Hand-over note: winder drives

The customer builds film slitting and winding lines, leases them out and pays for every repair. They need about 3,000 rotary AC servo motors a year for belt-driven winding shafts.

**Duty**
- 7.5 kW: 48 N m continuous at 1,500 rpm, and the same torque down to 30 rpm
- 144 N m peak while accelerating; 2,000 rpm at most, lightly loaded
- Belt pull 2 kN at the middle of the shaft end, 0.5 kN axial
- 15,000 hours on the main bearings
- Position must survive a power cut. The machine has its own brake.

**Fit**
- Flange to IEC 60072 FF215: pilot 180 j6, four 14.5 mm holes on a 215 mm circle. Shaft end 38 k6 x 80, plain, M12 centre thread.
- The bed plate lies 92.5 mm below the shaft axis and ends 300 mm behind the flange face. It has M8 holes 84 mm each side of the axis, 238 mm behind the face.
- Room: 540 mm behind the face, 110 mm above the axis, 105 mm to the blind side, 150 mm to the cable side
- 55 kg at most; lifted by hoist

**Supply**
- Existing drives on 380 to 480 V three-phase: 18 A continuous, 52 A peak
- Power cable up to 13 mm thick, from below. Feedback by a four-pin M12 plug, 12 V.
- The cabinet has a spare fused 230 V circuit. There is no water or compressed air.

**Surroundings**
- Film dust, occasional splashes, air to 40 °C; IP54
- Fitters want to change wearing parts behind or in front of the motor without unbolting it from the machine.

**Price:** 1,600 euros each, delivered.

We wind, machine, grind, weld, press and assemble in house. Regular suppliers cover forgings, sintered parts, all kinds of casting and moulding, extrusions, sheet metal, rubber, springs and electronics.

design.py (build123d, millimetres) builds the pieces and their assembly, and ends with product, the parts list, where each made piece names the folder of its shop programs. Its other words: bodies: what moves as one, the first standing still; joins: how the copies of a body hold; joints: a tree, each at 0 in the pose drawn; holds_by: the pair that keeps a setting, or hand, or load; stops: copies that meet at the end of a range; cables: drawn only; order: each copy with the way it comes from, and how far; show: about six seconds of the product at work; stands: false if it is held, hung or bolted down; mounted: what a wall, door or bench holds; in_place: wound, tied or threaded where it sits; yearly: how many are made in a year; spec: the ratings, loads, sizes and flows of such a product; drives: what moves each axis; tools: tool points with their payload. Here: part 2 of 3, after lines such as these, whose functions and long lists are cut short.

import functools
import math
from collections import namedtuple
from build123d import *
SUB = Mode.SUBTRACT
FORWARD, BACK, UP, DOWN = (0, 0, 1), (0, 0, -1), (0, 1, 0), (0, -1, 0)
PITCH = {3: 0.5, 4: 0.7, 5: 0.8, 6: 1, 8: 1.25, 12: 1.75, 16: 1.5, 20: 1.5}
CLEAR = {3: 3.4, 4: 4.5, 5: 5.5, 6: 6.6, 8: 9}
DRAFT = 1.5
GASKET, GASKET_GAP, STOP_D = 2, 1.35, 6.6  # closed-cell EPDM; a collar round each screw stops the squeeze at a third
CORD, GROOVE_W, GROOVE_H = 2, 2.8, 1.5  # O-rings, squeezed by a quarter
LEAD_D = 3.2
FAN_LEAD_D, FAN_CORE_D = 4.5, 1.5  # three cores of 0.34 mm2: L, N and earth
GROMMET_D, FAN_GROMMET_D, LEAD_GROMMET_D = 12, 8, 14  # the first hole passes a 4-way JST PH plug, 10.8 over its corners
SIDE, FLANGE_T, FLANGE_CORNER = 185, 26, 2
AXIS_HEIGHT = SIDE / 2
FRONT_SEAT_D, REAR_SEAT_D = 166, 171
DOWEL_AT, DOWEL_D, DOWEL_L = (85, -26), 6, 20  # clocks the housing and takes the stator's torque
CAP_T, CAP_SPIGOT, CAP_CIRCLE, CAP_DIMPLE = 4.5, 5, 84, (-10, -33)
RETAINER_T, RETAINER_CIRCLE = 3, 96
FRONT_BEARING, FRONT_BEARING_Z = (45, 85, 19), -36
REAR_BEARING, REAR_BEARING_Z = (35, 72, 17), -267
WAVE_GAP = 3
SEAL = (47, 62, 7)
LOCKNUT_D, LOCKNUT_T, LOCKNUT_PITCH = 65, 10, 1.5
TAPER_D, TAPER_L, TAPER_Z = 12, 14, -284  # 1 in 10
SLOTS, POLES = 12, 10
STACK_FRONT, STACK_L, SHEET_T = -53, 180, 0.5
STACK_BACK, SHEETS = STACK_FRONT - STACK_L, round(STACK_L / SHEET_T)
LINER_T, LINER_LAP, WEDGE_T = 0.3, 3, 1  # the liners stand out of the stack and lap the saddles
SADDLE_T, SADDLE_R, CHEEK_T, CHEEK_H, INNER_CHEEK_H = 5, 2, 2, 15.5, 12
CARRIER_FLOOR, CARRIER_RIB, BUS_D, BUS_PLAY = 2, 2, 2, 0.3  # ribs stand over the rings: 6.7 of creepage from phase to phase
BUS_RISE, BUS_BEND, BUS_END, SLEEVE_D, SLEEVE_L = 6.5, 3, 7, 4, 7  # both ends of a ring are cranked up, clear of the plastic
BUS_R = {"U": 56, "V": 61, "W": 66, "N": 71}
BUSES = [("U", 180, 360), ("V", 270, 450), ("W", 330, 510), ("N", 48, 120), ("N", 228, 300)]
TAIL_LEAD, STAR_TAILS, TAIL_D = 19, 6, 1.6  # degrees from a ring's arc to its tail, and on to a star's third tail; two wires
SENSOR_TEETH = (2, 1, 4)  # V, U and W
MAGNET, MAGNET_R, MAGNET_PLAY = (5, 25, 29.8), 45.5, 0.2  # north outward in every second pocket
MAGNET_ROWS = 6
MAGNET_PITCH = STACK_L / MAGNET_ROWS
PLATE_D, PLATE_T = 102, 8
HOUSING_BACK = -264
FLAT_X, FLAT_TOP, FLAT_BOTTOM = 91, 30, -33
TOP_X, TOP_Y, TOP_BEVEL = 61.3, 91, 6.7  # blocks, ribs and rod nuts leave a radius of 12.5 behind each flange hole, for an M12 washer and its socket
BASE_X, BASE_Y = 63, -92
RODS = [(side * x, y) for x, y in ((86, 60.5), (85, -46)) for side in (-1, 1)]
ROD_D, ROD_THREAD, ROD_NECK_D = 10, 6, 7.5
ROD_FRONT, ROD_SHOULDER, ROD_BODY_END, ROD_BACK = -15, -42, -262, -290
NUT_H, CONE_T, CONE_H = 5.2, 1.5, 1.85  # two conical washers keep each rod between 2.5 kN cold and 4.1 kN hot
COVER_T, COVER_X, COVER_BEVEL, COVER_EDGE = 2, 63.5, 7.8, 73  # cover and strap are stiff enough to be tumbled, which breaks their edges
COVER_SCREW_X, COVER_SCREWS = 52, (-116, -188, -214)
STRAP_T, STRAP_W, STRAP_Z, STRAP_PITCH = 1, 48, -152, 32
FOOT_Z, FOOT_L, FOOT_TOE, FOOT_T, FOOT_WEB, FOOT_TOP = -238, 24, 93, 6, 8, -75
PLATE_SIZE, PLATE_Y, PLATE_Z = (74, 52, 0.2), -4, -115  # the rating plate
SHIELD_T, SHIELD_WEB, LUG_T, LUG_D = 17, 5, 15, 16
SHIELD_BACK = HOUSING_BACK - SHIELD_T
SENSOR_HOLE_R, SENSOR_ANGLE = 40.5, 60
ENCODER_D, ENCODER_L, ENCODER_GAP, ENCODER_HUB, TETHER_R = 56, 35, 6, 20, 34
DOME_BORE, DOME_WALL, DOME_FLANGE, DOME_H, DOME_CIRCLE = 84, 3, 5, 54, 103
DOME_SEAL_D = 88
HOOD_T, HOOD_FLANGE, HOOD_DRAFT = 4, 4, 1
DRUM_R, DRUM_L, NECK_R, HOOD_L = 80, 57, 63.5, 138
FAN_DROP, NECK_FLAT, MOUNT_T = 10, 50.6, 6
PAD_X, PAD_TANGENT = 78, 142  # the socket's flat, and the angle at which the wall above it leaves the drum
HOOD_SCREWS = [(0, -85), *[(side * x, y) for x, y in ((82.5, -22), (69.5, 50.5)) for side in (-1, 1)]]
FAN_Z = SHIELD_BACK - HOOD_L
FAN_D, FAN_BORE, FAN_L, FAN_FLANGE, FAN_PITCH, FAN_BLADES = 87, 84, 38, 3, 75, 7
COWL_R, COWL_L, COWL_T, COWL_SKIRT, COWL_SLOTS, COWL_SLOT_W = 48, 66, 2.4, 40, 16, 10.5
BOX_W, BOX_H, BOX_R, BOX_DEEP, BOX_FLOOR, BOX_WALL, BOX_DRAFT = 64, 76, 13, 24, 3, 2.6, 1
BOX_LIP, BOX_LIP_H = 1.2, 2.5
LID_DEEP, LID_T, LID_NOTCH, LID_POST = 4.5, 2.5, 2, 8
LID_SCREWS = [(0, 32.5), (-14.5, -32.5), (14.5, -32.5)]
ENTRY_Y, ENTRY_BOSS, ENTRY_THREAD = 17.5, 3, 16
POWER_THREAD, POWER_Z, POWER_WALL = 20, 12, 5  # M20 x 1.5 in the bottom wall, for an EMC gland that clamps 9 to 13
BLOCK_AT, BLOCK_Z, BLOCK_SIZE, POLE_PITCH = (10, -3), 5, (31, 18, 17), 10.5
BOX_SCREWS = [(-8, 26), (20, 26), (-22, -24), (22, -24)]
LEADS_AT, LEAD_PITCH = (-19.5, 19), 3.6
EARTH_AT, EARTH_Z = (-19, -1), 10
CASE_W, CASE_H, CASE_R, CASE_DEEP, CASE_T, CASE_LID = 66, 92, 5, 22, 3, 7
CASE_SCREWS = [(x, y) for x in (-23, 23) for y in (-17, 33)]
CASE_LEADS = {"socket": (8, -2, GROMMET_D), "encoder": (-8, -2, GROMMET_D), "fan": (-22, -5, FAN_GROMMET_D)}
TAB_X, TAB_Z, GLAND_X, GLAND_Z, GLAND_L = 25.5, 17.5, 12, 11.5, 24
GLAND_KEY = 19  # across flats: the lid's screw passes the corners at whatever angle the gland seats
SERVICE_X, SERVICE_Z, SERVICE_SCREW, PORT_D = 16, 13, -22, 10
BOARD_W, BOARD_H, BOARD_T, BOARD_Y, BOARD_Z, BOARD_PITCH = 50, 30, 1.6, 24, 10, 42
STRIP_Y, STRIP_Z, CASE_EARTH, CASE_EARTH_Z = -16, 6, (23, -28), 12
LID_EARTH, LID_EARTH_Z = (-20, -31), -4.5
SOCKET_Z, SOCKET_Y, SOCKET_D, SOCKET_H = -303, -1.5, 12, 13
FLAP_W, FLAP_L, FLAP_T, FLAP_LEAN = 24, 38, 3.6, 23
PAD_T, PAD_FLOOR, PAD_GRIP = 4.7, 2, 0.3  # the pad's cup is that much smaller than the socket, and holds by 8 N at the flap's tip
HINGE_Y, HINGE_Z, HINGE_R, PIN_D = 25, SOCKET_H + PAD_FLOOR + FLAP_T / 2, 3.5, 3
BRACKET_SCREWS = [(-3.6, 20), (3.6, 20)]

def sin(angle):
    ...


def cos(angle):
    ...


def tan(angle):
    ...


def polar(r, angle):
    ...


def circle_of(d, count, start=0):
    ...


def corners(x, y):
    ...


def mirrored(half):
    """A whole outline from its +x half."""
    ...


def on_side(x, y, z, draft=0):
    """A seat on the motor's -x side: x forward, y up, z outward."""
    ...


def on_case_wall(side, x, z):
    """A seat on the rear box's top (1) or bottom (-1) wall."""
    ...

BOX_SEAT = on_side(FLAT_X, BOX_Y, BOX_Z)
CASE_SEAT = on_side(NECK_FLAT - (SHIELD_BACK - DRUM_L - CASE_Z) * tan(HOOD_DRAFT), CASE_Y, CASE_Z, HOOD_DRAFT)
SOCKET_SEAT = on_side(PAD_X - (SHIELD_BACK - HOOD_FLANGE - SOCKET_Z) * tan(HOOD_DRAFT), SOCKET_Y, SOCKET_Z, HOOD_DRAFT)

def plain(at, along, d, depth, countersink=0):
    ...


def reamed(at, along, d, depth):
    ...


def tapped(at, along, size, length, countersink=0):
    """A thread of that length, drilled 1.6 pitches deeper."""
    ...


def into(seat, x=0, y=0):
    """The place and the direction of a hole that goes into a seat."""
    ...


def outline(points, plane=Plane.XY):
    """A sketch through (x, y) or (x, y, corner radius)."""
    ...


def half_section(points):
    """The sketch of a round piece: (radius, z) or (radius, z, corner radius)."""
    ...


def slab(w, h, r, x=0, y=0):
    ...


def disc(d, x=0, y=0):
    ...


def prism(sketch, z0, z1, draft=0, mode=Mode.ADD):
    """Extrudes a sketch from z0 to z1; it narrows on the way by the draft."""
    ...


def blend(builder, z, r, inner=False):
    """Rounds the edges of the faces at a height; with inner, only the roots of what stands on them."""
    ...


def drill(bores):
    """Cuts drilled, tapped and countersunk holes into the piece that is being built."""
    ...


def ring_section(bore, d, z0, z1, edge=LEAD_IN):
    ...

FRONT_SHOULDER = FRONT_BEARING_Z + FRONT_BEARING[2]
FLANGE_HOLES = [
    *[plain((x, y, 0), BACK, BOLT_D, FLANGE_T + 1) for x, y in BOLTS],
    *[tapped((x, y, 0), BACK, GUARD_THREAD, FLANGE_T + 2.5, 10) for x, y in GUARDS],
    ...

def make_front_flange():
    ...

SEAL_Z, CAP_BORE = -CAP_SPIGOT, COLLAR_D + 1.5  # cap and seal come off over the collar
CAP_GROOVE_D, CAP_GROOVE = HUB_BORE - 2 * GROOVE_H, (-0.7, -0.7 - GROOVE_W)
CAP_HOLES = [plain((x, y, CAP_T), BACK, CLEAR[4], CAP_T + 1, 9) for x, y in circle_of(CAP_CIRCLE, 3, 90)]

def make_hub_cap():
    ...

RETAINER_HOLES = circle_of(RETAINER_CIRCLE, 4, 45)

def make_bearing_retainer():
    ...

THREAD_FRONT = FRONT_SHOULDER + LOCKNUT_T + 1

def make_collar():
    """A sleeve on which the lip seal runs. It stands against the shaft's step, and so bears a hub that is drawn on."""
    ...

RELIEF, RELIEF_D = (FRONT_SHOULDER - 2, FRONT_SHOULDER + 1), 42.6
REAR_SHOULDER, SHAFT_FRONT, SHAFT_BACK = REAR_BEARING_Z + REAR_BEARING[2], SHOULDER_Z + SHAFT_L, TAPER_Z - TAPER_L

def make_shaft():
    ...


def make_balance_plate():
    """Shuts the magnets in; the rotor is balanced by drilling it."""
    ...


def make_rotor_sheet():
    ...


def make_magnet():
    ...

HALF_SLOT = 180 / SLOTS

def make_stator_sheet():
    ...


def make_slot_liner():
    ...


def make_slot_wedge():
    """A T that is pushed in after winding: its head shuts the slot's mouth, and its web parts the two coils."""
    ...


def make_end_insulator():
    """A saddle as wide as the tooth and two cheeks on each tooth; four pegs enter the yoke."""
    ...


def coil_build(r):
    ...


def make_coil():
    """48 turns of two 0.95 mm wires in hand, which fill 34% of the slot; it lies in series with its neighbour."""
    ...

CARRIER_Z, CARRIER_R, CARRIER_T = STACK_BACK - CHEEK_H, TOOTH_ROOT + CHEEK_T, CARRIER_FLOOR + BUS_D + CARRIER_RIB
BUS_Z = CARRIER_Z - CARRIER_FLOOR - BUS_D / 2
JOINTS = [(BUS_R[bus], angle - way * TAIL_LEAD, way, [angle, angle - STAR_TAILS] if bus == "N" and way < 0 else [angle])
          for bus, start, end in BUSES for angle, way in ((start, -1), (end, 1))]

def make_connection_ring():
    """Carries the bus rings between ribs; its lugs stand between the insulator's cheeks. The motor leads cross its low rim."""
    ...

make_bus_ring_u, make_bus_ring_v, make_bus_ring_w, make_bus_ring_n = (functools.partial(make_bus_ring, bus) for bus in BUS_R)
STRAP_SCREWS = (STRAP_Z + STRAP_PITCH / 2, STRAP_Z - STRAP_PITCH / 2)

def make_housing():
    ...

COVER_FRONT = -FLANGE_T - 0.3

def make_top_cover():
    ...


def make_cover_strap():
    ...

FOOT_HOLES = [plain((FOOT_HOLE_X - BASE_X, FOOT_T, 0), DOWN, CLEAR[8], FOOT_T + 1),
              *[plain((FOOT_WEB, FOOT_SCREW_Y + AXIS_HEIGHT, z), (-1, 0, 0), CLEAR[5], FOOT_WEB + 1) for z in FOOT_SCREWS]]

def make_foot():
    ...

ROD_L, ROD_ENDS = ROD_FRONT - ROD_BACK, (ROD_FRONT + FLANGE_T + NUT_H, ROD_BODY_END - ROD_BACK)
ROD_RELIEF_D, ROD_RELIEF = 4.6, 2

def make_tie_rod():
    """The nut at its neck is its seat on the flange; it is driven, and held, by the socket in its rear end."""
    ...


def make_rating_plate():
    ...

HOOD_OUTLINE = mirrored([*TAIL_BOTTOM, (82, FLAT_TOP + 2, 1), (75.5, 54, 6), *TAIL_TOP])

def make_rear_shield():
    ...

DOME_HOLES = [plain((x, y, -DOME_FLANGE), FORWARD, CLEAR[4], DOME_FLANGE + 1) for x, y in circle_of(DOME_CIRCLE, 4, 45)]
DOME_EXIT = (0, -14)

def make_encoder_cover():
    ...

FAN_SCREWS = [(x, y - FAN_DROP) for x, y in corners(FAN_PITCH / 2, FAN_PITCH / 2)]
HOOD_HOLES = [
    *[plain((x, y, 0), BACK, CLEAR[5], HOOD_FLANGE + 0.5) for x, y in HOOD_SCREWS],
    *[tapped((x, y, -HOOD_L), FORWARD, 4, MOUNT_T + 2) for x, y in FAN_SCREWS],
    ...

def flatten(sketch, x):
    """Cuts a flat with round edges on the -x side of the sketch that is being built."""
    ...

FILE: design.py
def hood_form(wall, mount, start=-HOOD_FLANGE):
    """Drum and neck, less a wall; the flats that take screws are thicker."""
    lead, drum_end = (start + HOOD_FLANGE) * tan(HOOD_DRAFT), wall - DRUM_L
    r = DRUM_R - wall + lead
    with BuildSketch() as drum:
        Circle(r)
        add(outline([(0, 0), (r, 0), (r, r)]).moved(Rot(0, 0, PAD_TANGENT)))
        flatten(drum, PAD_X - mount + lead)
    with BuildSketch() as neck:
        add(disc(2 * (NECK_R - wall), 0, -FAN_DROP))
        flatten(neck, NECK_FLAT - mount)
    with BuildPart() as p:
        prism(drum.sketch, start, drum_end, HOOD_DRAFT)
        blend(p, drum_end, 5 - wall)
        prism(neck.sketch, drum_end, mount - HOOD_L, HOOD_DRAFT)
        fillet(p.faces().sort_by(Axis.Z)[0].edges(), 1.5 if wall else 3)
    return p.part


@functools.cache
def hood_casting():
    with BuildPart() as p:
        prism(outline(HOOD_OUTLINE), 0, -HOOD_FLANGE, 3)
        add(hood_form(0, 0))
        blend(p, -HOOD_FLANGE, 0.5, inner=True)
        blend(p, -DRUM_L, 0.8, inner=True)
        add(hood_form(HOOD_T, MOUNT_T - 0.5, 0), mode=SUB)
        prism(disc(FAN_BORE + 0.4, 0, -FAN_DROP), MOUNT_T - HOOD_L, -HOOD_L, 2, SUB)
    return p.part


def make_hood():
    with BuildPart() as p:
        add(hood_casting())
        drill(HOOD_HOLES)
    return p.part


COWL_BORE, COWL_RIM = COWL_R - COWL_T, 43.5
COWL_ROOM = [(0, 0), (COWL_BORE, 0), (COWL_BORE - 0.5, -COWL_SKIRT), (COWL_RIM + 0.4, 6 - COWL_L), (COWL_RIM - COWL_T, 6 - COWL_L), (COWL_RIM - COWL_T - 0.1, COWL_T - COWL_L), (0, COWL_T - COWL_L)]


def fan_flange():
    with BuildSketch() as sketch:
        RectangleRounded(FAN_PITCH + 13, FAN_PITCH + 13, 6.5)
        Circle(COWL_R + 1)
        with Locations(corners(FAN_PITCH / 2, FAN_PITCH / 2)):
            Circle(CLEAR[4] / 2, mode=SUB)
    return sketch.sketch


def make_fan_cowl():
    with BuildPart() as p:
        prism(fan_flange(), 0, -COWL_T)
        revolve(half_section([(0, 0), (COWL_R, 0), (COWL_R - 0.5, -COWL_SKIRT), (COWL_RIM + COWL_T, -COWL_L, 2), (0, -COWL_L)]), Axis.Z)
        blend(p, -COWL_T, 0.6, inner=True)
        revolve(half_section(COWL_ROOM), Axis.Z, mode=SUB)
        for k in range(COWL_SLOTS):
            prism(slab(12, COWL_SLOT_W + 1, 1, COWL_RIM + 5.5).moved(Rot(0, 0, (k + 0.5) * 360 / COWL_SLOTS)), -COWL_L, -COWL_SKIRT, 0.7, SUB)
        with BuildSketch(Plane.XY.offset(-COWL_L)):  # rear grille
            for r in (38, 28, 18):
                Circle(r)
                Circle(r - 7, mode=SUB)
            with PolarLocations(COWL_R / 2, COWL_SLOTS // 2):
                Rectangle(COWL_R, 3, mode=SUB)
        extrude(amount=COWL_T, mode=SUB)
    return p.part


# ---------------------------------------------------------------- terminal box

POWER_SEAT = Location(Plane((0, POWER_Z * tan(BOX_DRAFT) - BOX_H / 2, POWER_Z), x_dir=(1, 0, 0), z_dir=(0, -cos(BOX_DRAFT), sin(BOX_DRAFT))))
BLOCK_SCREWS = [(BLOCK_AT[0] + side * POLE_PITCH / 2, BLOCK_AT[1]) for side in (-1, 1)]
BOX_HOLES = [*[plain((x, y, BOX_FLOOR), BACK, CLEAR[4], BOX_FLOOR + 2) for x, y in BOX_SCREWS],
             plain((*LEADS_AT, BOX_FLOOR), BACK, LEAD_GROMMET_D, BOX_FLOOR + 1),
             *[tapped((x, y, BOX_DEEP), BACK, 4, 9.5) for x, y in LID_SCREWS],
             *[tapped((x, y, BLOCK_Z), BACK, 3, BLOCK_Z + 1) for x, y in BLOCK_SCREWS],
             tapped((*EARTH_AT, EARTH_Z), BACK, 4, EARTH_Z + 1.5), tapped(*into(POWER_SEAT), POWER_THREAD, POWER_WALL + 3.5)]
RIM_W, RIM_H, RIM_R = (size - n * BOX_DEEP * tan(BOX_DRAFT) for size, n in ((BOX_W, 2), (BOX_H, 2), (BOX_R, 1)))


def post(x, y, d, foot, top):
    """A boss that narrows from its foot to its top."""
    prism(disc(d + 2 * abs(top - foot) * tan(2), x, y), foot, top, 2)


def box_mouth():
    """The opening in the terminal box's rim: the posts of the lid's screws, and the thick wall of the cable entry between two of them, stand in it."""
    with BuildSketch() as sketch:
        RectangleRounded(RIM_W - 2 * BOX_WALL, RIM_H - 2 * BOX_WALL, RIM_R - BOX_WALL)
        for x, y in LID_SCREWS:
            with Locations((x, y + math.copysign(LID_POST / 2, y))):
                SlotOverall(2 * LID_POST, LID_POST, rotation=90, mode=SUB)
        with Locations((0, -RIM_H / 2)):
            Rectangle(2 * LID_SCREWS[2][0], 2 * POWER_WALL, mode=SUB)
        offset(amount=-1.5)
        offset(amount=1.5)
    return sketch.sketch


@functools.cache
def box_casting():
    with BuildPart() as p:
        prism(slab(BOX_W, BOX_H, BOX_R), 0, BOX_DEEP, BOX_DRAFT)
        prism(slab(BOX_W + 2 * BOX_LIP, BOX_H, BOX_R + 0.5, 0, BOX_LIP), 0, BOX_LIP_H, 3)
        prism(box_mouth(), BOX_DEEP, BOX_FLOOR, DRAFT, SUB)
        post(*EARTH_AT, LID_POST, BOX_FLOOR, EARTH_Z)
        prism(slab(BLOCK_SIZE[0] - 8, 8, 2, *BLOCK_AT), BOX_FLOOR, BLOCK_Z, 4)
        for x, y in BOX_SCREWS:
            post(x, y, STOP_D, 0, -GASKET_GAP)
        blend(p, BOX_FLOOR, 0.6)
    return p.part


def make_terminal_box():
    with BuildPart() as p:
        add(box_casting())
        drill(BOX_HOLES)
    return p.part


LID_SEAT = LID_DEEP - LID_NOTCH
LID_HOLES = [*[plain((x, y, LID_SEAT), BACK, CLEAR[4], LID_SEAT + 2) for x, y in LID_SCREWS], tapped((0, ENTRY_Y, LID_DEEP + ENTRY_BOSS), BACK, ENTRY_THREAD, 10)]


@functools.cache
def lid_casting():
    with BuildPart() as p:
        prism(slab(RIM_W, RIM_H, RIM_R), 0, LID_DEEP, 2)
        fillet(p.faces().sort_by(Axis.Z)[-1].edges(), 1.8)
        for side, w in ((1, 10), (-1, 2 * LID_SCREWS[2][0] + 10)):
            prism(slab(w, 20, 4, 0, side * (LID_SCREWS[0][1] + 5.3)), LID_DEEP, LID_SEAT, 3, SUB)
        prism(slab(RIM_W - 2 * BOX_WALL - 2, 2 * LID_SCREWS[0][1] - 14, 6), 0, LID_DEEP - LID_T, 10, SUB)
        for x, y in LID_SCREWS:
            post(x, y, STOP_D, 0, -GASKET_GAP)
        post(0, ENTRY_Y, 19.6, LID_DEEP - 1, LID_DEEP + ENTRY_BOSS)
        blend(p, LID_DEEP, 0.5, inner=True)
        prism(disc(ENTRY_THREAD - 2.5, 0, ENTRY_Y), LID_DEEP + ENTRY_BOSS, LID_DEEP - LID_T, 3, SUB)
    return p.part


def make_terminal_lid():
    with BuildPart() as p:
        add(lid_casting())
        drill(LID_HOLES)
    return p.part


def make_lid_gasket():
    with BuildPart() as p:
        with BuildSketch():
            RectangleRounded(RIM_W + 0.4, RIM_H + 0.4, RIM_R)
            RectangleRounded(RIM_W - 2 * BOX_WALL, RIM_H - 2 * BOX_WALL, RIM_R - BOX_WALL, mode=SUB)
            with Locations(LID_SCREWS):
                Circle(5.1)
                Circle(STOP_D / 2 + 0.2, mode=SUB)
        extrude(amount=GASKET)
    return p.part


def flat_gasket(w, h, r, y, screws, leads):
    with BuildPart() as p:
        with BuildSketch():
            add(slab(w, h, r, 0, y))
            with Locations(screws):
                Circle(STOP_D / 2 + 0.3, mode=SUB)
            add(leads, mode=SUB)
        extrude(amount=GASKET)
    return p.part


def make_box_gasket():
    return flat_gasket(BOX_W, 62, 7, 1, BOX_SCREWS, disc(LEAD_GROMMET_D + 1, *LEADS_AT))


# ---------------------------------------------------------------- rear box

BOARD_SCREWS = [(side * BOARD_PITCH / 2, BOARD_Y - 2) for side in (-1, 1)]
TABS = corners(TAB_X, 1)  # x, and the top (1) or bottom (-1) wall
TAB_T, TAB_W, TAB_PLAY, TAB_FOOT = 4.5, 6.6, 0.1, TAB_Z - 3.5  # each tab's foot stands on a ledge, which stops the gasket's squeeze
TAB_SEATS = [on_case_wall(side, x, TAB_Z) for x, side in TABS]
GLAND_SEAT, SERVICE_SEAT = on_case_wall(-1, GLAND_X, GLAND_Z), on_case_wall(1, SERVICE_X, SERVICE_Z)
CASE_HOLES = [
    *[plain((x, y, CASE_T), BACK, CLEAR[4], CASE_T + 2) for x, y in CASE_SCREWS],
    *[plain((x, y, CASE_T), BACK, d, CASE_T + 1) for x, y, d in CASE_LEADS.values()],
    *[tapped((x, y, BOARD_Z), BACK, 3, 5.5) for x, y in BOARD_SCREWS],
    tapped((0, STRIP_Y, STRIP_Z), BACK, 3, STRIP_Z + 1), tapped((*CASE_EARTH, CASE_EARTH_Z), BACK, 4, 7.8),
    *[plain(*into(seat), CLEAR[3], CASE_T + 1, 6.8) for seat in TAB_SEATS],
    tapped(*into(GLAND_SEAT), ENTRY_THREAD, 9), plain(*into(SERVICE_SEAT), PORT_D, CASE_T + 1), tapped(*into(SERVICE_SEAT, SERVICE_SCREW), 3, 6.5),
]


def case_room():
    w, h = CASE_W / 2 - CASE_T, CASE_H / 2 - CASE_T
    thick = lambda x, half, y, deep: [(x - half - 0.6, y, 0.6), (x - half, y - math.copysign(deep, y), 1), (x + half, y - math.copysign(deep, y), 1), (x + half + 0.6, y, 0.6)]
    rim = [(-w, -h, 1.2), *thick(GLAND_X, 8.8, -h, 3), (w, -h, 1.2), (w, h, 1.2), *thick(SERVICE_X + SERVICE_SCREW, 3, h, 2)[::-1], (-w, h, 1.2)]
    with BuildPart() as p:
        prism(outline(rim), CASE_DEEP, CASE_T, DRAFT)
    return p.part


@functools.cache
def case_casting():
    with BuildPart() as p:
        prism(slab(CASE_W, CASE_H, CASE_R), CASE_DEEP, 0, DRAFT)
        add(case_room(), mode=SUB)
        for x, y in BOARD_SCREWS:
            post(x, y, 6, CASE_T, BOARD_Z)
        post(*CASE_EARTH, 8, CASE_T, CASE_EARTH_Z)
        for x, y in CASE_SCREWS:
            post(x, y, STOP_D, 0, -GASKET_GAP)
        prism(slab(26, 6.5, 2, 0, STRIP_Y), CASE_T, STRIP_Z, 4)
        blend(p, CASE_T, 0.8)
        for x, side in TABS:
            prism(slab(TAB_W + 5, 5, 1, x, side * (CASE_H / 2 - CASE_T - 1)), CASE_T, TAB_FOOT, DRAFT)
    return p.part


def make_rear_box():
    with BuildPart() as p:
        add(case_casting())
        drill(CASE_HOLES)
    return p.part


CASE_LID_Z = CASE_DEEP + GASKET_GAP
CASE_LID_HOLES = [tapped(*into(Pos(0, 0, -CASE_LID_Z) * seat * Pos(0, 0, -CASE_T - TAB_PLAY)), 3, TAB_T + 1.5) for seat in TAB_SEATS]
CASE_LID_HOLES += [tapped((*LID_EARTH, LID_EARTH_Z), FORWARD, 4, 7.8)]


def case_lid_form(wall):
    """Its upper edge is bevelled, so that water runs off."""
    w, h, top = CASE_W / 2 - wall, CASE_H / 2 - wall, CASE_LID - wall * 0.8
    with BuildPart() as p:
        prism(slab(2 * w, 2 * h, CASE_R - wall), 0, top, 4)
        extrude(outline([(h + 2, -1.2), (h + 2, top + 1), (h - top - 1.2, top + 1)], Plane.YZ).moved(Pos(0, 0, 1 - wall / 2)), amount=CASE_W, both=True, mode=SUB)
    return p.part


@functools.cache
def case_lid_casting():
    with BuildPart() as p:
        add(case_lid_form(0))
        add(case_lid_form(CASE_T), mode=SUB)
        post(*LID_EARTH, 8, 4.8, LID_EARTH_Z)
        blend(p, CASE_LID - CASE_T * 0.8, 0.5)
        for x, side in TABS:
            y = CASE_H / 2 - CASE_T - TAB_PLAY + (GASKET_GAP + 3) * tan(DRAFT)
            tab = slab(TAB_W + 0.6, TAB_T + 0.5, 1.3, x, side * (y - TAB_T / 2 - 0.25))
            prism(tab, 3, TAB_FOOT - CASE_LID_Z, DRAFT)
            prism(slab(TAB_W + 3, TAB_T + 2.5, 1.3, x + math.copysign(1, x), side * (y - TAB_T / 2 + 0.5)), 4.8, 0, DRAFT)
        add(case_lid_form(0) + Pos(0, 0, -10) * Box(CASE_W, CASE_H, 20, mode=Mode.PRIVATE), mode=Mode.INTERSECT)
    return p.part


def make_rear_lid():
    with BuildPart() as p:
        add(case_lid_casting())
        drill(CASE_LID_HOLES)
    return p.part


def make_rear_lid_gasket():
    with BuildPart() as p:
        with BuildSketch():
            RectangleRounded(CASE_W + 0.2, CASE_H + 0.2, CASE_R)
            RectangleRounded(CASE_W - 2 * CASE_T, CASE_H - 2 * CASE_T, 1.2, mode=SUB)
        extrude(amount=GASKET)
    return p.part


def make_rear_box_gasket():
    return flat_gasket(CASE_W - 2, 66, 4, 6, CASE_SCREWS, slab(43, 15, 4, -6, -2.5))


CAP_STEPS = [(-26, 12, 2.5), (-13, 12, 7), (-1, 12, 12)]  # from, to, height
SERVICE_W, SERVICE_T = 16, 1.8


def service_form(wall):
    with BuildPart() as p:
        for k, (x0, x1, top) in list(enumerate(CAP_STEPS))[bool(wall):]:
            inset = wall + 0.3 * k
            prism(slab(x1 - x0 - 2 * inset, SERVICE_W - 2 * inset, 3 - wall, (x0 + x1) / 2), 0, top - wall, 2)
    return p.part


def make_service_cap():
    """Covers the plugged port by which the encoder is aligned and programmed."""
    with BuildPart() as p:
        add(service_form(0))
        add(service_form(SERVICE_T), mode=SUB)
        blend(p, CAP_STEPS[-1][2] - SERVICE_T, 0.6)
        with Locations((SERVICE_SCREW, 0)):
            Hole(CLEAR[3] / 2)
    return p.part


def make_feedback_board():
    with BuildPart() as p:
        with BuildSketch():
            Rectangle(BOARD_W, BOARD_H)
            with Locations([(x, y - BOARD_Y) for x, y in BOARD_SCREWS]):
                Circle(1.6, mode=SUB)
        extrude(amount=BOARD_T)
    return p.part


# ---------------------------------------------------------------- dust flap

EAR_T, BRACKET_T = 4, 2.5
FRICTION_CORD, FRICTION_GAP = 1, 0.7  # an O-ring on each side of the knuckle brakes the flap
KNUCKLE_W = FLAP_W - 2 * (EAR_T + FRICTION_GAP)
BRACKET_PIN = [reamed((FLAP_W / 2, HINGE_Y, HINGE_Z), (-1, 0, 0), PIN_D - 0.05, FLAP_W + 1)]
FLAP_PIN = [plain((KNUCKLE_W / 2, 0, 0), (-1, 0, 0), PIN_D + 0.1, KNUCKLE_W + 1)]


@functools.cache
def bracket_moulding():
    """Two ears, and a wall on which the open flap leans."""
    low, high = HINGE_Y - 9, HINGE_Y + 6.5
    rest = lambda y: HINGE_Z - (y - HINGE_Y) * tan(FLAP_LEAN) - FLAP_T / 2 / cos(FLAP_LEAN)
    with BuildPart() as p:
        prism(slab(FLAP_W + 0.4, high - low, 1, 0, (low + high) / 2), 0, BRACKET_T)
        prism(slab(FLAP_W - 2, 2.6, 0.6, 0, high - 1.3), BRACKET_T, HINGE_Z, 0.6)
        y = HINGE_Y + 3.7
        extrude(outline([(y, rest(y)), (high + 1, rest(high + 1)), (high + 1, HINGE_Z), (y, HINGE_Z)], Plane.YZ), amount=FLAP_W / 2, both=True, mode=SUB)
        for side in (1, -1):
            prism(slab(EAR_T + 0.1, 10, 0.8, side * (FLAP_W - EAR_T + 0.1) / 2, HINGE_Y - 0.5), BRACKET_T, HINGE_Z + HINGE_R, 0.5)
        with Locations(BRACKET_SCREWS):
            Hole(CLEAR[3] / 2)
    return p.part


def make_flap_bracket():
    with BuildPart() as p:
        add(bracket_moulding())
        drill(BRACKET_PIN)
    return p.part


@functools.cache
def flap_moulding():
    with BuildPart() as p:
        neck, root = KNUCKLE_W / 2, 10
        prism(outline(mirrored([(neck, 0), (neck, root - 2, 1), (FLAP_W / 2, root, 1), (FLAP_W / 2, FLAP_L, 3)])), -FLAP_T / 2, FLAP_T / 2)
        Cylinder(HINGE_R - 0.7, KNUCKLE_W, rotation=(0, 90, 0))
        prism(disc(6.4, 0, HINGE_Y), -FLAP_T / 2, -FLAP_T / 2 - 5.4, 1)
        with Locations((0, HINGE_Y)):
            Hole(1.15)
    return p.part


def make_dust_flap():
    with BuildPart() as p:
        add(flap_moulding())
        drill(FLAP_PIN)
    return p.part


def make_flap_pad():
    """When the flap is shut, its cup grips the socket's barrel and its floor lies on the mouth."""
    cup = (SOCKET_D - PAD_GRIP) / 2
    with BuildPart() as p:
        prism(slab(FLAP_W - 1, 2 * (FLAP_L - HINGE_Y) - 1, 2.5), 0, PAD_T, 4)
        fillet(p.faces().sort_by(Axis.Z)[-1].edges(), 1)
        revolve(half_section([(0, PAD_FLOOR), (cup, PAD_FLOOR), (cup, PAD_T - 0.8), (cup + 0.6, PAD_T), (0, PAD_T)]), Axis.Z, mode=SUB)
        Hole(1.6)
    return p.part


# ---------------------------------------------------------------- bought parts

def make_screw(kind, d, length):
    """ISO 4762 cap, ISO 7380 button, ISO 10642 countersunk or ISO 7045 pan head."""
    r, key = d / 2, {2.9: 1.8, 3: 2.5, 4: 3, 5: 4}[d] * (1 if kind == "cap" else 0.8)
    h = {"cap": d, "button": 0.55 * d, "pan": 0.8 * d, "sunk": 0}[kind]
    head = {"cap": [(r, 0), (0.75 * d + 0.5, 0), (0.75 * d + 0.5, h, 0.1 * d)],
            "button": [(r, 0), (0.95 * d, 0), (0.95 * d, 0.2 * h), (0.72 * d, 0.75 * h), (0.42 * d, h)],
            "pan": [(r, 0), (0.95 * d, 0), (0.95 * d, h, 0.4 * d)],
            "sunk": [(r, -0.62 * d), (1.12 * d, 0)]}[kind]
    with BuildPart() as p:
        revolve(half_section([(0, -length), (r - 0.12 * d, -length), (r, 0.12 * d - length), *head, (0, h)]), Axis.Z)
        with BuildSketch(Plane.XY.offset(h)):
            RegularPolygon(key / 2, 6, major_radius=False)
        extrude(amount=-0.4 * d, mode=SUB)
    return p.part


def make_nut():
    with BuildPart() as p:
        with BuildSketch():
            RegularPolygon(5, 6, major_radius=False)
        extrude(amount=NUT_H)
        revolve(half_section([(3, 0), (5, 0), (6, 0.7), (6, NUT_H - 0.7), (5, NUT_H), (3, NUT_H)]), Axis.Z, mode=Mode.INTERSECT)
    return p.part


def make_washer(bore, d, t):
    with BuildPart() as p:
        Cylinder(d / 2, t, align=(Align.CENTER, Align.CENTER, Align.MIN))
        Hole(bore / 2)
    return p.part


def make_conical_washer():
    """As fitted; it stands on its inner edge."""
    rise = CONE_H - CONE_T
    with BuildPart() as p:
        revolve(half_section([(3.2, 0), (3.9, 0), (7, rise), (7, CONE_H), (6.3, CONE_H), (3.2, CONE_T)]), Axis.Z)
    return p.part


LUG_SHEET, SERRATED_T, LUG_REACH = 0.8, 0.5, 13


def make_earth_lug():
    with BuildPart() as p:
        prism(disc(8), 0, LUG_SHEET)
        prism(slab(LUG_REACH - 3, 3.6, 0.3, LUG_REACH / 2), 0, LUG_SHEET)
        with Locations((LUG_REACH - 3, 0, 1.8)):
            Cylinder(1.8, 6, rotation=(0, 90, 0))
        Hole(2.15)
    return p.part


def make_o_ring(bore, cord=CORD):
    with BuildPart() as p:
        Torus((bore + cord) / 2, cord / 2)
    return p.part


def make_inner_ring(bore, d, w):
    """With its balls."""
    with BuildPart() as p:
        revolve(half_section(ring_section(bore, bore + 0.3 * (d - bore), 0, w)), Axis.Z)
        with Locations((0, 0, w / 2)), PolarLocations((bore + d) / 4, 9):
            Sphere(0.15 * (d - bore), rotation=(0, 0, 90))
    return p.part


def make_outer_ring(bore, d, w):
    """With both seals."""
    lip, land = bore / 2 + 0.15 * (d - bore) + 0.05, d / 2 - 0.135 * (d - bore)
    with BuildPart() as p:
        revolve(half_section([(lip, 1), (land, 1), (land, 0), (d / 2, 0, 1), (d / 2, w, 1), (land, w), (land, w - 1), (lip, w - 1), (lip, w - 2.2), (land, w - 2.2), (land, 2.2), (lip, 2.2)]), Axis.Z)
        with Locations((0, 0, w / 2)):
            Torus((bore + d) / 4, 0.15 * (d - bore) + 0.1, mode=SUB)
    return p.part


def make_locknut():
    with BuildPart() as p:
        revolve(half_section([(FRONT_BEARING[0] / 2, 0), (28, 0), (LOCKNUT_D / 2, 2.5), (LOCKNUT_D / 2, LOCKNUT_T), (FRONT_BEARING[0] / 2, LOCKNUT_T)]), Axis.Z)
        with PolarLocations(LOCKNUT_D / 2, 4):
            Box(5, 6, 3 * LOCKNUT_T, mode=SUB)
    return p.part


def make_lip_seal():
    a, b, w = SEAL[0] / 2, SEAL[1] / 2 + 0.1, SEAL[2]
    with BuildPart() as p:
        revolve(half_section([(b, 0), (b, w), (a + 0.6, w), (a + 0.9, 3.5), (a - 0.15, 2), (a + 0.8, 0.8), (a + 2.2, 0.8), (a + 2.2, w - 1.6), (b - 1.6, w - 1.6), (b - 1.6, 0)]), Axis.Z)
    return p.part


def make_wave_spring():
    """Drawn a little higher than its gap; it presses the outer ring forward."""
    r, t, rise = REAR_BEARING[1] / 2 - 0.4, 0.6, WAVE_GAP + 0.3
    wave = [(x, (rise - t) * (1 + cos(x * 360 / 33)) / 2) for x in (k * 33 / 8 for k in range(-9, 10))]
    with BuildPart() as p:
        extrude(outline(wave + [(x, z + t) for x, z in reversed(wave)], Plane.XZ), amount=r + 1, both=True)
        revolve(half_section([(r - 4.5, -1), (r, -1), (r, rise + 1), (r - 4.5, rise + 1)]), Axis.Z, mode=Mode.INTERSECT)
    return p.part


TETHER_T, ENCODER_SCREW_Z = 0.5, SHAFT_BACK - 10


def make_encoder_case():
    """With its spring tether, which stops it turning and lets it follow the shaft."""
    with BuildPart() as p:
        prism(disc(ENCODER_D), -ENCODER_GAP, -ENCODER_GAP - ENCODER_L)
        chamfer(p.faces().sort_by(Axis.Z)[0].edges(), 1.5)
        for side in (1, -1):
            leg = [(TETHER_R + 4, 0), (25, 0), (25, -ENCODER_GAP), (25 + TETHER_T, -ENCODER_GAP), (25 + TETHER_T, -TETHER_T), (TETHER_R + 4, -TETHER_T)]
            extrude(outline([(side * x, z) for x, z in leg], Plane.XZ), amount=6, both=True)
        prism(disc(ENCODER_HUB + 0.1), 0, 2 - ENCODER_GAP - ENCODER_L, mode=SUB)
        Hole(4.5)
        with Locations(circle_of(2 * TETHER_R, 2)):
            Hole(CLEAR[3] / 2)
    return p.part


def make_encoder_shaft():
    tip, seat, end = -TAPER_L - 1, ENCODER_SCREW_Z - TAPER_Z, ENCODER_SCREW_Z - TAPER_Z - 8
    with BuildPart() as p:
        revolve(half_section([(TAPER_D / 2, 0), (ENCODER_HUB / 2, 0), (ENCODER_HUB / 2, end), (4, end), (4, seat), (CLEAR[4] / 2, seat), (CLEAR[4] / 2, tip), ((TAPER_D + tip / 10) / 2, tip)]), Axis.Z)
    return p.part


def make_fan_motor():
    with BuildPart() as p:
        prism(fan_flange(), 0, -FAN_FLANGE)
        prism(disc(FAN_D), 0, -FAN_L)
        Hole(FAN_BORE / 2)
        with BuildSketch():
            Circle(21)
            with PolarLocations(FAN_D / 4, 4):
                Rectangle(FAN_D / 2 - 1, 4)
        extrude(amount=-FAN_FLANGE)
        prism(disc(35), 0, 8 - FAN_L)
        prism(disc(4.06), -FAN_FLANGE, -FAN_L, mode=SUB)
    return p.part


def make_fan_wheel():
    """Turning right-handed about z, it blows forward over the struts into the hood."""
    front, back = -FAN_FLANGE - 2, 2 - FAN_L
    with BuildPart() as p:
        with Locations((0, 0, (front + back) / 2)), PolarLocations(30, FAN_BLADES):
            Box(26, 30, 1.4, rotation=(-50, 0, 0))
        revolve(half_section([(19, front), (FAN_BORE / 2 - 1, front), (FAN_BORE / 2 - 1, back), (19, back)]), Axis.Z, mode=Mode.INTERSECT)
        revolve(half_section([(0, front), (2, front), (2, back + 4), (18, back + 4), (18, front), (21, front), (21, back, 3), (0, back)]), Axis.Z)
    return p.part


BLOCK_SEAT, BLOCK_WIRE, POLES_X = 3, 7.5, (-POLE_PITCH, 0, POLE_PITCH)


def make_power_terminals():
    """Three shrouded screw clamps, open to the supply below and to the motor's leads above."""
    w, h, high = BLOCK_SIZE
    with BuildPart() as p:
        prism(slab(w, h, 0.5), 0, high)
        for x in POLES_X:
            for side in (1, -1):
                prism(disc(4.4, x, side * 5.5), high, high - 4, mode=SUB)
                with Locations((x, side * h / 2, BLOCK_WIRE)):
                    Cylinder(2.2, 8, rotation=(90, 0, 0), mode=SUB)
        for side in (1, -1):
            prism(disc(6, side * POLE_PITCH / 2), high, BLOCK_SEAT, mode=SUB)
            prism(disc(CLEAR[3], side * POLE_PITCH / 2), high, 0, mode=SUB)
    return p.part


STRIP_SEAT, STRIP_POLES = 3, (-12, -6, 6, 12)


def make_fan_terminals():
    with BuildPart() as p:
        prism(slab(30, 11, 0.5), 0, 10)
        prism(disc(6), 10, STRIP_SEAT, mode=SUB)
        Hole(CLEAR[3] / 2)
        for x in STRIP_POLES:
            prism(disc(3.4, x), 10, 8, mode=SUB)
    return p.part


def make_sensor():
    with BuildPart() as p:
        prism(slab(3, 6, 0.5), 0, 1.6)
    return p.part


def make_thermal_switch():
    with BuildPart() as p:
        prism(slab(5, 10, 1), 0, 2.4)
    return p.part


def make_crimp_sleeve():
    """As crimped on a ring's end; the coil tails and the lead lie in the same bore"""
    with BuildPart() as p:
        revolve(half_section(ring_section(BUS_D, SLEEVE_D, 0, SLEEVE_L, 0.2)), Axis.Z)
    return p.part


def make_grommet(d, leads=(0,), length=5, lead_d=LEAD_D):
    """As stretched on its leads; its skirt lines the hole."""
    r = d / 2 + 0.1
    with BuildPart() as p:
        revolve(half_section([(0, 1.5), (r + 0.9, 1.5, 0.6), (r + 0.9, 0), (r, 0), (r, 1 - length), (r - 0.4, -length), (r - 1, -length), (r - 1, -4), (0, -4)]), Axis.Z)
        with Locations([(0, y) for y in leads]):
            Hole(lead_d / 2)
    return p.part


def make_port_plug():
    r = PORT_D / 2 + 0.1
    with BuildPart() as p:
        revolve(half_section([(0, 1.2), (r + 0.6, 1.2, 0.5), (r + 0.6, 0), (r, 0), (r, -3), (r - 0.5, -3.5), (r - 1.5, -3.5), (r - 1.5, 0), (0, 0)]), Axis.Z)
    return p.part


def make_blanking_plug(d):
    r = d / 2
    with BuildPart() as p:
        revolve(half_section([(0, -6), (r - 0.8, -6), (r, -5.2), (r, 0), (1.125 * r, 0), (1.125 * r, 2.6, 1), (0, 2.6)]), Axis.Z)
        prism(slab(d - 3, 1.4, 0.4), 2.6, 1.4, mode=SUB)
    return p.part


def make_fan_gland():
    with BuildPart() as p:
        with BuildSketch(Plane.XY.offset(4)):
            RegularPolygon(GLAND_KEY / 2, 6, major_radius=False)
        extrude(amount=4)
        revolve(half_section([(0, -7), (8, -7), (8, 0), (10.5, 0), (10.5, 4), (8, 4), (8, 8), (4, 8, 1), (3.6, GLAND_L, 1), (0, GLAND_L)]), Axis.Z)
        Hole(2.6)
    return p.part


SOCKET_BACK = 10


def make_feedback_socket():
    """It seals under its hexagon and is potted behind; a plug's nut takes the 10 mm of barrel."""
    r, mouth = ENTRY_THREAD / 2, SOCKET_D / 2 - 0.9
    with BuildPart() as p:
        with BuildSketch():
            RegularPolygon(9, 6, major_radius=False)
        extrude(amount=SOCKET_H - 10)
        revolve(half_section([(0, -SOCKET_BACK), (r - 2, -SOCKET_BACK), (r - 2, -8), (r, -7), (r, 0), (SOCKET_D / 2, 0), (SOCKET_D / 2, SOCKET_H, 0.3), (mouth, SOCKET_H), (mouth, 3), (0, 3)]), Axis.Z)
        prism(slab(1.4, 1.4, 0.3, 0, mouth - 0.3), 3, SOCKET_H - 1)
        for x, y in circle_of(5, 4, 45):
            prism(disc(1, x, y), 3, SOCKET_H - 3)
    return p.part


def make_pin(d, length):
    with BuildPart() as p:
        Cylinder(d / 2, length, align=(Align.CENTER, Align.CENTER, Align.MIN))
        chamfer(p.edges().filter_by(GeomType.CIRCLE), d / 10)
    return p.part


# ---------------------------------------------------------------- places

MOTOR = Pos(0, 0, AXIS_HEIGHT) * Location(Plane.YZ)
OVER = Rot(180, 0, 0)
BOX = MOTOR * BOX_SEAT * Pos(0, 0, GASKET_GAP)
LID = BOX * Pos(0, 0, BOX_DEEP + GASKET_GAP)
CASE = MOTOR * CASE_SEAT * Pos(0, 0, GASKET_GAP)
SOCKET = MOTOR * SOCKET_SEAT
FLAP = SOCKET * Pos(0, HINGE_Y, HINGE_Z) * Rot(-FLAP_LEAN, 0, 0)
UNDER = Pos(0, 0, -(GASKET + GASKET_GAP) / 2)  # a gasket under the piece that squeezes it
FEET = [MOTOR * Rot(0, turn, 0) * Pos(BASE_X, -AXIS_HEIGHT, FOOT_Z * cos(turn)) for turn in (180, 0)]
SENSOR_R = 59.5
SENSORS = [MOTOR * Rot(0, 0, k * 360 / SLOTS) * Pos(SENSOR_R, 0, STACK_BACK - SADDLE_T - coil_build(SENSOR_R)) * Rot(0, HALF_SLOT, 0) * OVER for k in SENSOR_TEETH]
CASE_COVER = CASE * Pos(0, 0, CASE_LID_Z)
EARTHS = [BOX * Pos(*EARTH_AT, EARTH_Z) * Rot(0, 0, -75), CASE * Pos(*CASE_EARTH, CASE_EARTH_Z) * Rot(0, 0, 90), CASE_COVER * Pos(*LID_EARTH, LID_EARTH_Z) * OVER]
RINGS = [MOTOR * Pos(0, 0, BUS_Z) * Rot(0, 0, start + TAIL_LEAD) for _, start, _ in BUSES]

SLEEVES = [MOTOR * Rot(0, 0, angle) * Pos(r, way * (2 * BUS_BEND + BUS_END + 0.5 - SLEEVE_L), BUS_Z - BUS_RISE) * Rot(-90 * way, 0, 0) for r, angle, way, _ in JOINTS]
LEAD_ROW = (-LEAD_PITCH, 0, LEAD_PITCH)


def at(z, x=0, y=0):
    return MOTOR * Pos(x, y, z)


def on_top(y, side, z):
    return at(z, side * COVER_SCREW_X, y) * Rot(-90, 0, 0)


if __name__ == "__main__":
    stator_sheet, rotor_sheet, magnet, coil, liner = make_stator_sheet(), make_rotor_sheet(), make_magnet(), make_coil(), make_slot_liner()
    insulator, plate, rod, foot, grommet = make_end_insulator(), make_balance_plate(), make_tie_rod(), make_foot(), make_grommet(GROMMET_D)
    wedge, sleeve, star = make_slot_wedge(), make_crimp_sleeve(), make_bus_ring_n()
    nut, washer, screw = make_nut(), make_conical_washer(), functools.cache(make_screw)
    assembly = Compound(children=[
        at(0) * make_front_flange(),  # Front flange-1
        at(-FLANGE_T) * make_housing(),  # Housing-1
        at(-FLANGE_T - DOWEL_L / 2, *DOWEL_AT) * make_pin(DOWEL_D, DOWEL_L),  # Dowel-1
        at(HOUSING_BACK) * make_rear_shield(),  # Rear shield-1
        at(0) * make_hub_cap(),  # Hub cap-1
        *[at(CAP_T, *b.at[:2]) * screw("sunk", 4, 10) for b in CAP_HOLES],  # Hub screw
        at(sum(CAP_GROOVE) / 2) * make_o_ring(CAP_GROOVE_D),  # Hub O-ring-1
        at(SEAL_Z) * make_lip_seal(),  # Lip seal-1
        at(FRONT_BEARING_Z - RETAINER_T) * make_bearing_retainer(),  # Bearing retainer-1
        *[at(FRONT_BEARING_Z - RETAINER_T, x, y) * OVER * screw("cap", 5, 12) for x, y in RETAINER_HOLES],  # Retainer screw
        at(FRONT_BEARING_Z) * make_outer_ring(*FRONT_BEARING),  # Front bearing outer-1
        at(FRONT_BEARING_Z) * make_inner_ring(*FRONT_BEARING),  # Front bearing inner-1
        at(REAR_BEARING_Z) * make_outer_ring(*REAR_BEARING),  # Rear bearing outer-1
        at(REAR_BEARING_Z) * make_inner_ring(*REAR_BEARING),  # Rear bearing inner-1
        at(REAR_BEARING_Z - WAVE_GAP - 0.15) * make_wave_spring(),  # Wave spring-1
        at(-FLANGE_T - 2 - GROOVE_W / 2) * make_o_ring(FRONT_SEAT_D - 2 * GROOVE_H),  # Front O-ring-1
        at(HOUSING_BACK + 2 + GROOVE_W / 2) * make_o_ring(REAR_SEAT_D - 2 * GROOVE_H),  # Rear O-ring-1
        at(0) * make_shaft(),  # Shaft-1
        at(THREAD_FRONT) * make_collar(),  # Collar-1
        at(FRONT_SHOULDER) * make_locknut(),  # Locknut-1
        *[at(z) * plate for z in (STACK_FRONT, STACK_BACK - PLATE_T)],  # Balance plate
        *[at(STACK_FRONT - (k + 1) * SHEET_T) * rotor_sheet for k in range(SHEETS)],  # Rotor sheet
        *[at(STACK_FRONT - (row + 0.5) * MAGNET_PITCH) * Rot(0, 0, k * 360 / POLES) * Pos(MAGNET_R, 0, 0) * magnet for row in range(MAGNET_ROWS) for k in range(POLES)],  # Magnet
        *[at(STACK_FRONT - (k + 1) * SHEET_T) * stator_sheet for k in range(SHEETS)],  # Stator sheet
        *[at(STACK_BACK - LINER_LAP) * Rot(0, 0, HALF_SLOT + k * 360 / SLOTS) * liner for k in range(SLOTS)],  # Slot liner
        *[at(STACK_BACK - LINER_LAP) * Rot(0, 0, HALF_SLOT + k * 360 / SLOTS) * wedge for k in range(SLOTS)],  # Slot wedge
        *[place * insulator for place in (at(STACK_FRONT), at(STACK_BACK) * OVER)],  # End insulator
        *[at(STACK_FRONT - STACK_L / 2) * Rot(0, 0, k * 360 / SLOTS) * coil for k in range(SLOTS)],  # Coil
        SENSORS[0] * make_sensor(),  # Winding sensor-1
        *[place * make_thermal_switch() for place in SENSORS[1:]],  # Thermal switch
        at(CARRIER_Z) * make_connection_ring(),  # Connection ring-1
        RINGS[0] * make_bus_ring_u(),  # Bus ring U-1
        RINGS[1] * make_bus_ring_v(),  # Bus ring V-1
        RINGS[2] * make_bus_ring_w(),  # Bus ring W-1
        *[place * star for place in RINGS[3:]],  # Bus ring N
        *[place * sleeve for place in SLEEVES],  # Crimp sleeve
        *[at(ROD_FRONT, x, y) * rod for x, y in RODS],  # Tie rod
        *[at(z, x, y) * nut for z in (-FLANGE_T - NUT_H, HOUSING_BACK - LUG_T - 2 * CONE_H - NUT_H) for x, y in RODS],  # Rod nut
        *[at(HOUSING_BACK - LUG_T, x, y) * way * washer for way in (OVER, Pos(0, 0, -2 * CONE_H)) for x, y in RODS],  # Rod washer
        at(COVER_FRONT) * make_top_cover(),  # Top cover-1
        at(STRAP_Z) * make_cover_strap(),  # Cover strap-1
        *[on_top(TOP_Y + COVER_T, side, z) * screw("button", 4, 10) for side in (-1, 1) for z in COVER_SCREWS],  # Cover screw
        *[on_top(TOP_Y + COVER_T + STRAP_T, side, z) * screw("button", 4, 10) for side in (-1, 1) for z in STRAP_SCREWS],  # Cover screw
        *[place * foot for place in FEET],  # Foot
        *[place * Pos(b.at) * Rot(0, 90, 0) * screw("button", 5, 16) for place in FEET for b in FOOT_HOLES[1:]],  # Foot screw
        MOTOR * on_side(FLAT_X, PLATE_Y, PLATE_Z) * make_rating_plate(),  # Rating plate-1
        at(SHIELD_BACK) * make_encoder_case(),  # Encoder case-1
        at(TAPER_Z) * make_encoder_shaft(),  # Encoder shaft-1
        at(ENCODER_SCREW_Z) * OVER * screw("cap", 4, 20),  # Encoder screw-1
        *[at(SHIELD_BACK - TETHER_T, x, y) * OVER * screw("cap", 3, 6) for x, y in circle_of(2 * TETHER_R, 2)],  # Tether screw
        at(SHIELD_BACK) * make_encoder_cover(),  # Encoder cover-1
        at(SHIELD_BACK - GROOVE_H / 2) * make_o_ring(DOME_SEAL_D),  # Encoder O-ring-1
        *[at(SHIELD_BACK) * Pos(b.at) * OVER * screw("cap", 4, 12) for b in DOME_HOLES],  # Encoder cover screw
        at(SHIELD_BACK) * make_hood(),  # Hood-1
        *[at(SHIELD_BACK - HOOD_FLANGE, x, y) * OVER * screw("cap", 5, 12) for x, y in HOOD_SCREWS],  # Hood screw
        at(FAN_Z, 0, -FAN_DROP) * make_fan_motor(),  # Fan motor-1
        at(FAN_Z, 0, -FAN_DROP) * make_fan_wheel(),  # Fan wheel-1
        at(FAN_Z - FAN_FLANGE, 0, -FAN_DROP) * make_fan_cowl(),  # Fan cowl-1
        *[at(FAN_Z - FAN_FLANGE - COWL_T, x, y) * OVER * screw("cap", 4, 12) for x, y in FAN_SCREWS],  # Fan screw
        BOX * UNDER * make_box_gasket(),  # Box gasket-1
        BOX * make_terminal_box(),  # Terminal box-1
        *[BOX * Pos(x, y, BOX_FLOOR) * screw("cap", 4, 10) for x, y in BOX_SCREWS],  # Box screw
        BOX * Pos(*BLOCK_AT, BLOCK_Z) * make_power_terminals(),  # Power terminals-1
        *[BOX * Pos(x, y, BLOCK_Z + BLOCK_SEAT) * screw("cap", 3, 8) for x, y in BLOCK_SCREWS],  # Terminal screw
        BOX * POWER_SEAT * make_blanking_plug(POWER_THREAD),  # Power entry plug-1
        *[place * make_washer(4.3, 8, SERRATED_T) for place in EARTHS],  # Earth lock washer
        *[place * Pos(0, 0, SERRATED_T) * make_earth_lug() for place in EARTHS],  # Earth lug
        *[place * Pos(0, 0, SERRATED_T + LUG_SHEET) * screw("pan", 4, 8) for place in EARTHS],  # Earth screw
        BOX * Pos(*LEADS_AT, BOX_FLOOR) * make_grommet(LEAD_GROMMET_D, LEAD_ROW, 13),  # Lead grommet-1
        LID * UNDER * make_lid_gasket(),  # Lid gasket-1
        LID * make_terminal_lid(),  # Terminal lid-1
        *[LID * Pos(x, y, LID_SEAT) * screw("button", 4, 12) for x, y in LID_SCREWS],  # Lid screw
        LID * Pos(0, ENTRY_Y, LID_DEEP + ENTRY_BOSS) * make_blanking_plug(ENTRY_THREAD),  # Entry plug-1
        CASE * UNDER * make_rear_box_gasket(),  # Rear box gasket-1
        CASE * make_rear_box(),  # Rear box-1
        *[CASE * Pos(x, y, CASE_T) * screw("cap", 4, 10) for x, y in CASE_SCREWS],  # Box screw
        *[CASE * Pos(x, y, CASE_T) * grommet for x, y, d in CASE_LEADS.values() if d == GROMMET_D],  # Grommet
        CASE * Pos(*CASE_LEADS["fan"][:2], CASE_T) * make_grommet(FAN_GROMMET_D, lead_d=FAN_LEAD_D),  # Fan grommet-1
        at(SHIELD_BACK - DOME_H, *DOME_EXIT) * OVER * grommet,  # Grommet-3
        CASE * Pos(0, BOARD_Y, BOARD_Z) * make_feedback_board(),  # Feedback board-1
        *[CASE * Pos(x, y, BOARD_Z + BOARD_T) * screw("pan", 3, 6) for x, y in BOARD_SCREWS],  # Board screw
        CASE * Pos(0, STRIP_Y, STRIP_Z) * make_fan_terminals(),  # Fan terminals-1
        CASE * Pos(0, STRIP_Y, STRIP_Z + STRIP_SEAT) * screw("button", 3, 8),  # Small screw-1
        CASE * GLAND_SEAT * make_fan_gland(),  # Fan gland-1
        CASE * Pos(0, 0, CASE_DEEP) * make_rear_lid_gasket(),  # Rear lid gasket-1
        CASE_COVER * make_rear_lid(),  # Rear lid-1
        *[CASE * seat * screw("sunk", 3, 8) for seat in TAB_SEATS],  # Rear lid screw
        CASE * SERVICE_SEAT * make_port_plug(),  # Port plug-1
        CASE * SERVICE_SEAT * make_service_cap(),  # Service cap-1
        CASE * SERVICE_SEAT * Pos(SERVICE_SCREW, 0, CAP_STEPS[0][2]) * screw("button", 3, 8),  # Small screw-2
        SOCKET * make_feedback_socket(),  # Feedback socket-1
        SOCKET * make_flap_bracket(),  # Flap bracket-1
        *[SOCKET * Pos(x, y, BRACKET_T) * screw("button", 3, 8) for x, y in BRACKET_SCREWS],  # Small screw
        SOCKET * Pos(-FLAP_W / 2, HINGE_Y, HINGE_Z) * Rot(0, 90, 0) * make_pin(PIN_D, FLAP_W),  # Hinge pin-1
        *[FLAP * Rot(0, side, 0) * Pos(0, 0, KNUCKLE_W / 2 + 0.4) * make_o_ring(PIN_D, FRICTION_CORD) for side in (90, -90)],  # Friction ring
        FLAP * make_dust_flap(),  # Dust flap-1
        FLAP * Pos(0, HINGE_Y, FLAP_T / 2) * make_flap_pad(),  # Flap pad-1
        FLAP * Pos(0, HINGE_Y, FLAP_T / 2 + PAD_FLOOR) * screw("pan", 2.9, 9.5),  # Pad screw-1
    ])


# ---------------------------------------------------------------- product

def copies(name, last, first=1):
    return [f"{name}-{k}" for k in range(first, last + 1)]


def via(place, point, way):
    plane = Plane(place)
    spot = plane.from_local_coords(point)
    return ["frame", list(spot), list((plane.from_local_coords(way) - plane.origin).normalized())]


def cable(d, finish, *through):
    return {"d": d, "finish": finish, "through": list(through)}


def put(names, way=None, travel=30):
    step = {"put": [names] if isinstance(names, str) else names}
    return step | {"from": list(way), "travel": travel} if way else step


def made(name, material, finish, **more):
    return {name: {"folder": name.lower().replace(" ", "_"), "material": material, "finish": finish, **more}}


def bought(name, what, material=None, finish=None, grams=None, **more):
    return {name: {key: value for key, value in {"bought": what, "material": material, "finish": finish, "grams": grams, **more}.items() if value}}


def thread(male, d, pitch, z0, z1):
    return [{"male": male, "d": d, "pitch": pitch, "from": [0, 0, z0], "to": [0, 0, z1]}]


def threads(bores):
    return [{"male": False, "d": b.tap, "pitch": PITCH[b.tap], "from": list(b.at), "to": list(Vector(b.at) + Vector(b.along) * b.tap_depth)} for b in bores if b.tap]


def normal(place):
    return list(Plane(place).z_dir)


FRONT, REAR, NEAR, FAR, ABOVE = (1, 0, 0), (-1, 0, 0), (0, -1, 0), (0, 1, 0), (0, 0, 1)
BLACK, ORANGE = "#1d1d20 paint", "#e0481c plastic"
stator_sheets, rotor_sheets, magnets = copies("Stator sheet", SHEETS), copies("Rotor sheet", SHEETS), copies("Magnet", POLES * MAGNET_ROWS)
bus_rings = ["Bus ring U-1", "Bus ring V-1", "Bus ring W-1", *copies("Bus ring N", 2)]
sleeves, sensors = copies("Crimp sleeve", len(JOINTS)), ["Winding sensor-1", *copies("Thermal switch", 2)]
SENSOR_HOLE, LEAD_Z, SENSOR_LEAD_Z = polar(SENSOR_HOLE_R, SENSOR_ANGLE), BUS_Z - BUS_RISE, CARRIER_Z + 1.7
CORE_Z = BLOCK_Z + BLOCK_WIRE
FAN_SHEATH_END = via(CASE, (STRIP_POLES[0], STRIP_Y, STRIP_Z + 12.8), (1, -1.1, 0))


def round_motor(r, angle, z, way=1):
    """A point of a lead that runs round the axis."""
    return via(MOTOR, (*polar(r, angle), z), (*polar(way, angle + 90), 0))


def coil_tail(r, angle, sleeve):
    """From a coil, back through the connection ring, into a sleeve."""
    tooth = 360 / SLOTS * round(angle * SLOTS / 360)
    start = STACK_BACK - SADDLE_T - coil_build(r) * (1 if angle == tooth else 0.4)
    return cable(TAIL_D, "copper", *[via(MOTOR, (*polar(r, angle), z), BACK) for z in (start, CARRIER_Z - CARRIER_FLOOR - 2)], via(sleeve, (0, 0, SLEEVE_L), BACK))


def motor_lead(colour, k, sleeve, *way):
    """From a phase's sleeve, through the housing's wall and the grommet, into its clamp."""
    x, y, pole, bend = LEADS_AT[0], LEADS_AT[1] + LEAD_ROW[k], BLOCK_AT[0] + POLES_X[k], 3 * LEAD_D
    return cable(LEAD_D, colour, via(sleeve, (0, 0, SLEEVE_L), FORWARD), *way, via(BOX, (x - 6, y, -14), (1, 0, 0.9)), via(BOX, (x, y, -0.5), FORWARD), via(BOX, (x, y, CORE_Z - bend), FORWARD),
                 via(BOX, (x + bend, y, CORE_Z), (1, 0, 0)), via(BOX, (pole, BLOCK_AT[1] + BLOCK_SIZE[1] / 2 - 3, CORE_Z), DOWN))


def to_board(x, y, _):
    plug = BOARD_Z + BOARD_T + 2.4
    return [via(CASE, (x, y, -7), FORWARD), via(CASE, (x, y, 4), FORWARD), via(CASE, (x, y + plug - 4, plug), UP), via(CASE, (x, BOARD_Y - BOARD_H / 2 + 1, plug), UP)]


product = {
    "name": "Fan-cooled AC servo motor, 7.5 kW",
    "yearly": 3000,
    "pieces": {
        **made("Front flange", "aluminium A356", "aluminium", inside=BLACK, threads=threads(FLANGE_HOLES)),  # painted black but for its machined faces
        **made("Housing", "aluminium 6063-T6", BLACK),
        **made("Rear shield", "aluminium A356", BLACK),
        **made("Hub cap", "free-cutting steel 11SMnPb30", "#2c2c30 paint"),
        **made("Bearing retainer", "mild steel S235", "zinc steel"),
        **made("Shaft", "steel C45", "steel", threads=thread(True, FRONT_BEARING[0], LOCKNUT_PITCH, THREAD_FRONT, RELIEF[1])),
        **made("Collar", "stainless steel 420", "stainless steel"),
        **made("Balance plate", "stainless steel 304", "stainless steel"),
        **made("Rotor sheet", "electrical steel M400-50A", "steel"),
        **made("Stator sheet", "electrical steel M400-50A", "steel"),
        **made("End insulator", "PBT-GF30 V0", "black plastic"),
        **made("Connection ring", "PBT-GF30 V0", "black plastic"),
        **{name: piece for bus in BUS_R for name, piece in made(f"Bus ring {bus}", "copper", "copper").items()},
        **made("Tie rod", "steel C45", "zinc steel", threads=thread(True, ROD_THREAD, 1, 0, ROD_RELIEF - ROD_ENDS[0]) + thread(True, ROD_THREAD, 1, -ROD_L, ROD_ENDS[1] - ROD_RELIEF - ROD_L)),
        **made("Top cover", "steel DC01", BLACK),
        **made("Cover strap", "steel DC01", "#606064 paint"),
        **made("Foot", "aluminium 6063-T6", BLACK),
        **made("Rating plate", "PET", "#2a2a2e plastic"),
        **made("Encoder cover", "aluminium A380", "aluminium"),
        **made("Hood", "aluminium A380", "#a4a4aa paint"),
        **made("Fan cowl", "PA6-GF30 V0", "black plastic"),
        **made("Terminal box", "aluminium A380", BLACK),
        **made("Terminal lid", "aluminium A380", BLACK),
        **made("Rear box", "aluminium A380", "#353538 paint"),
        **made("Rear lid", "aluminium A380", "#353538 paint"),
        **{name: piece for gasket in ("Box gasket", "Lid gasket", "Rear box gasket", "Rear lid gasket") for name, piece in made(gasket, "foam", "black rubber").items()},
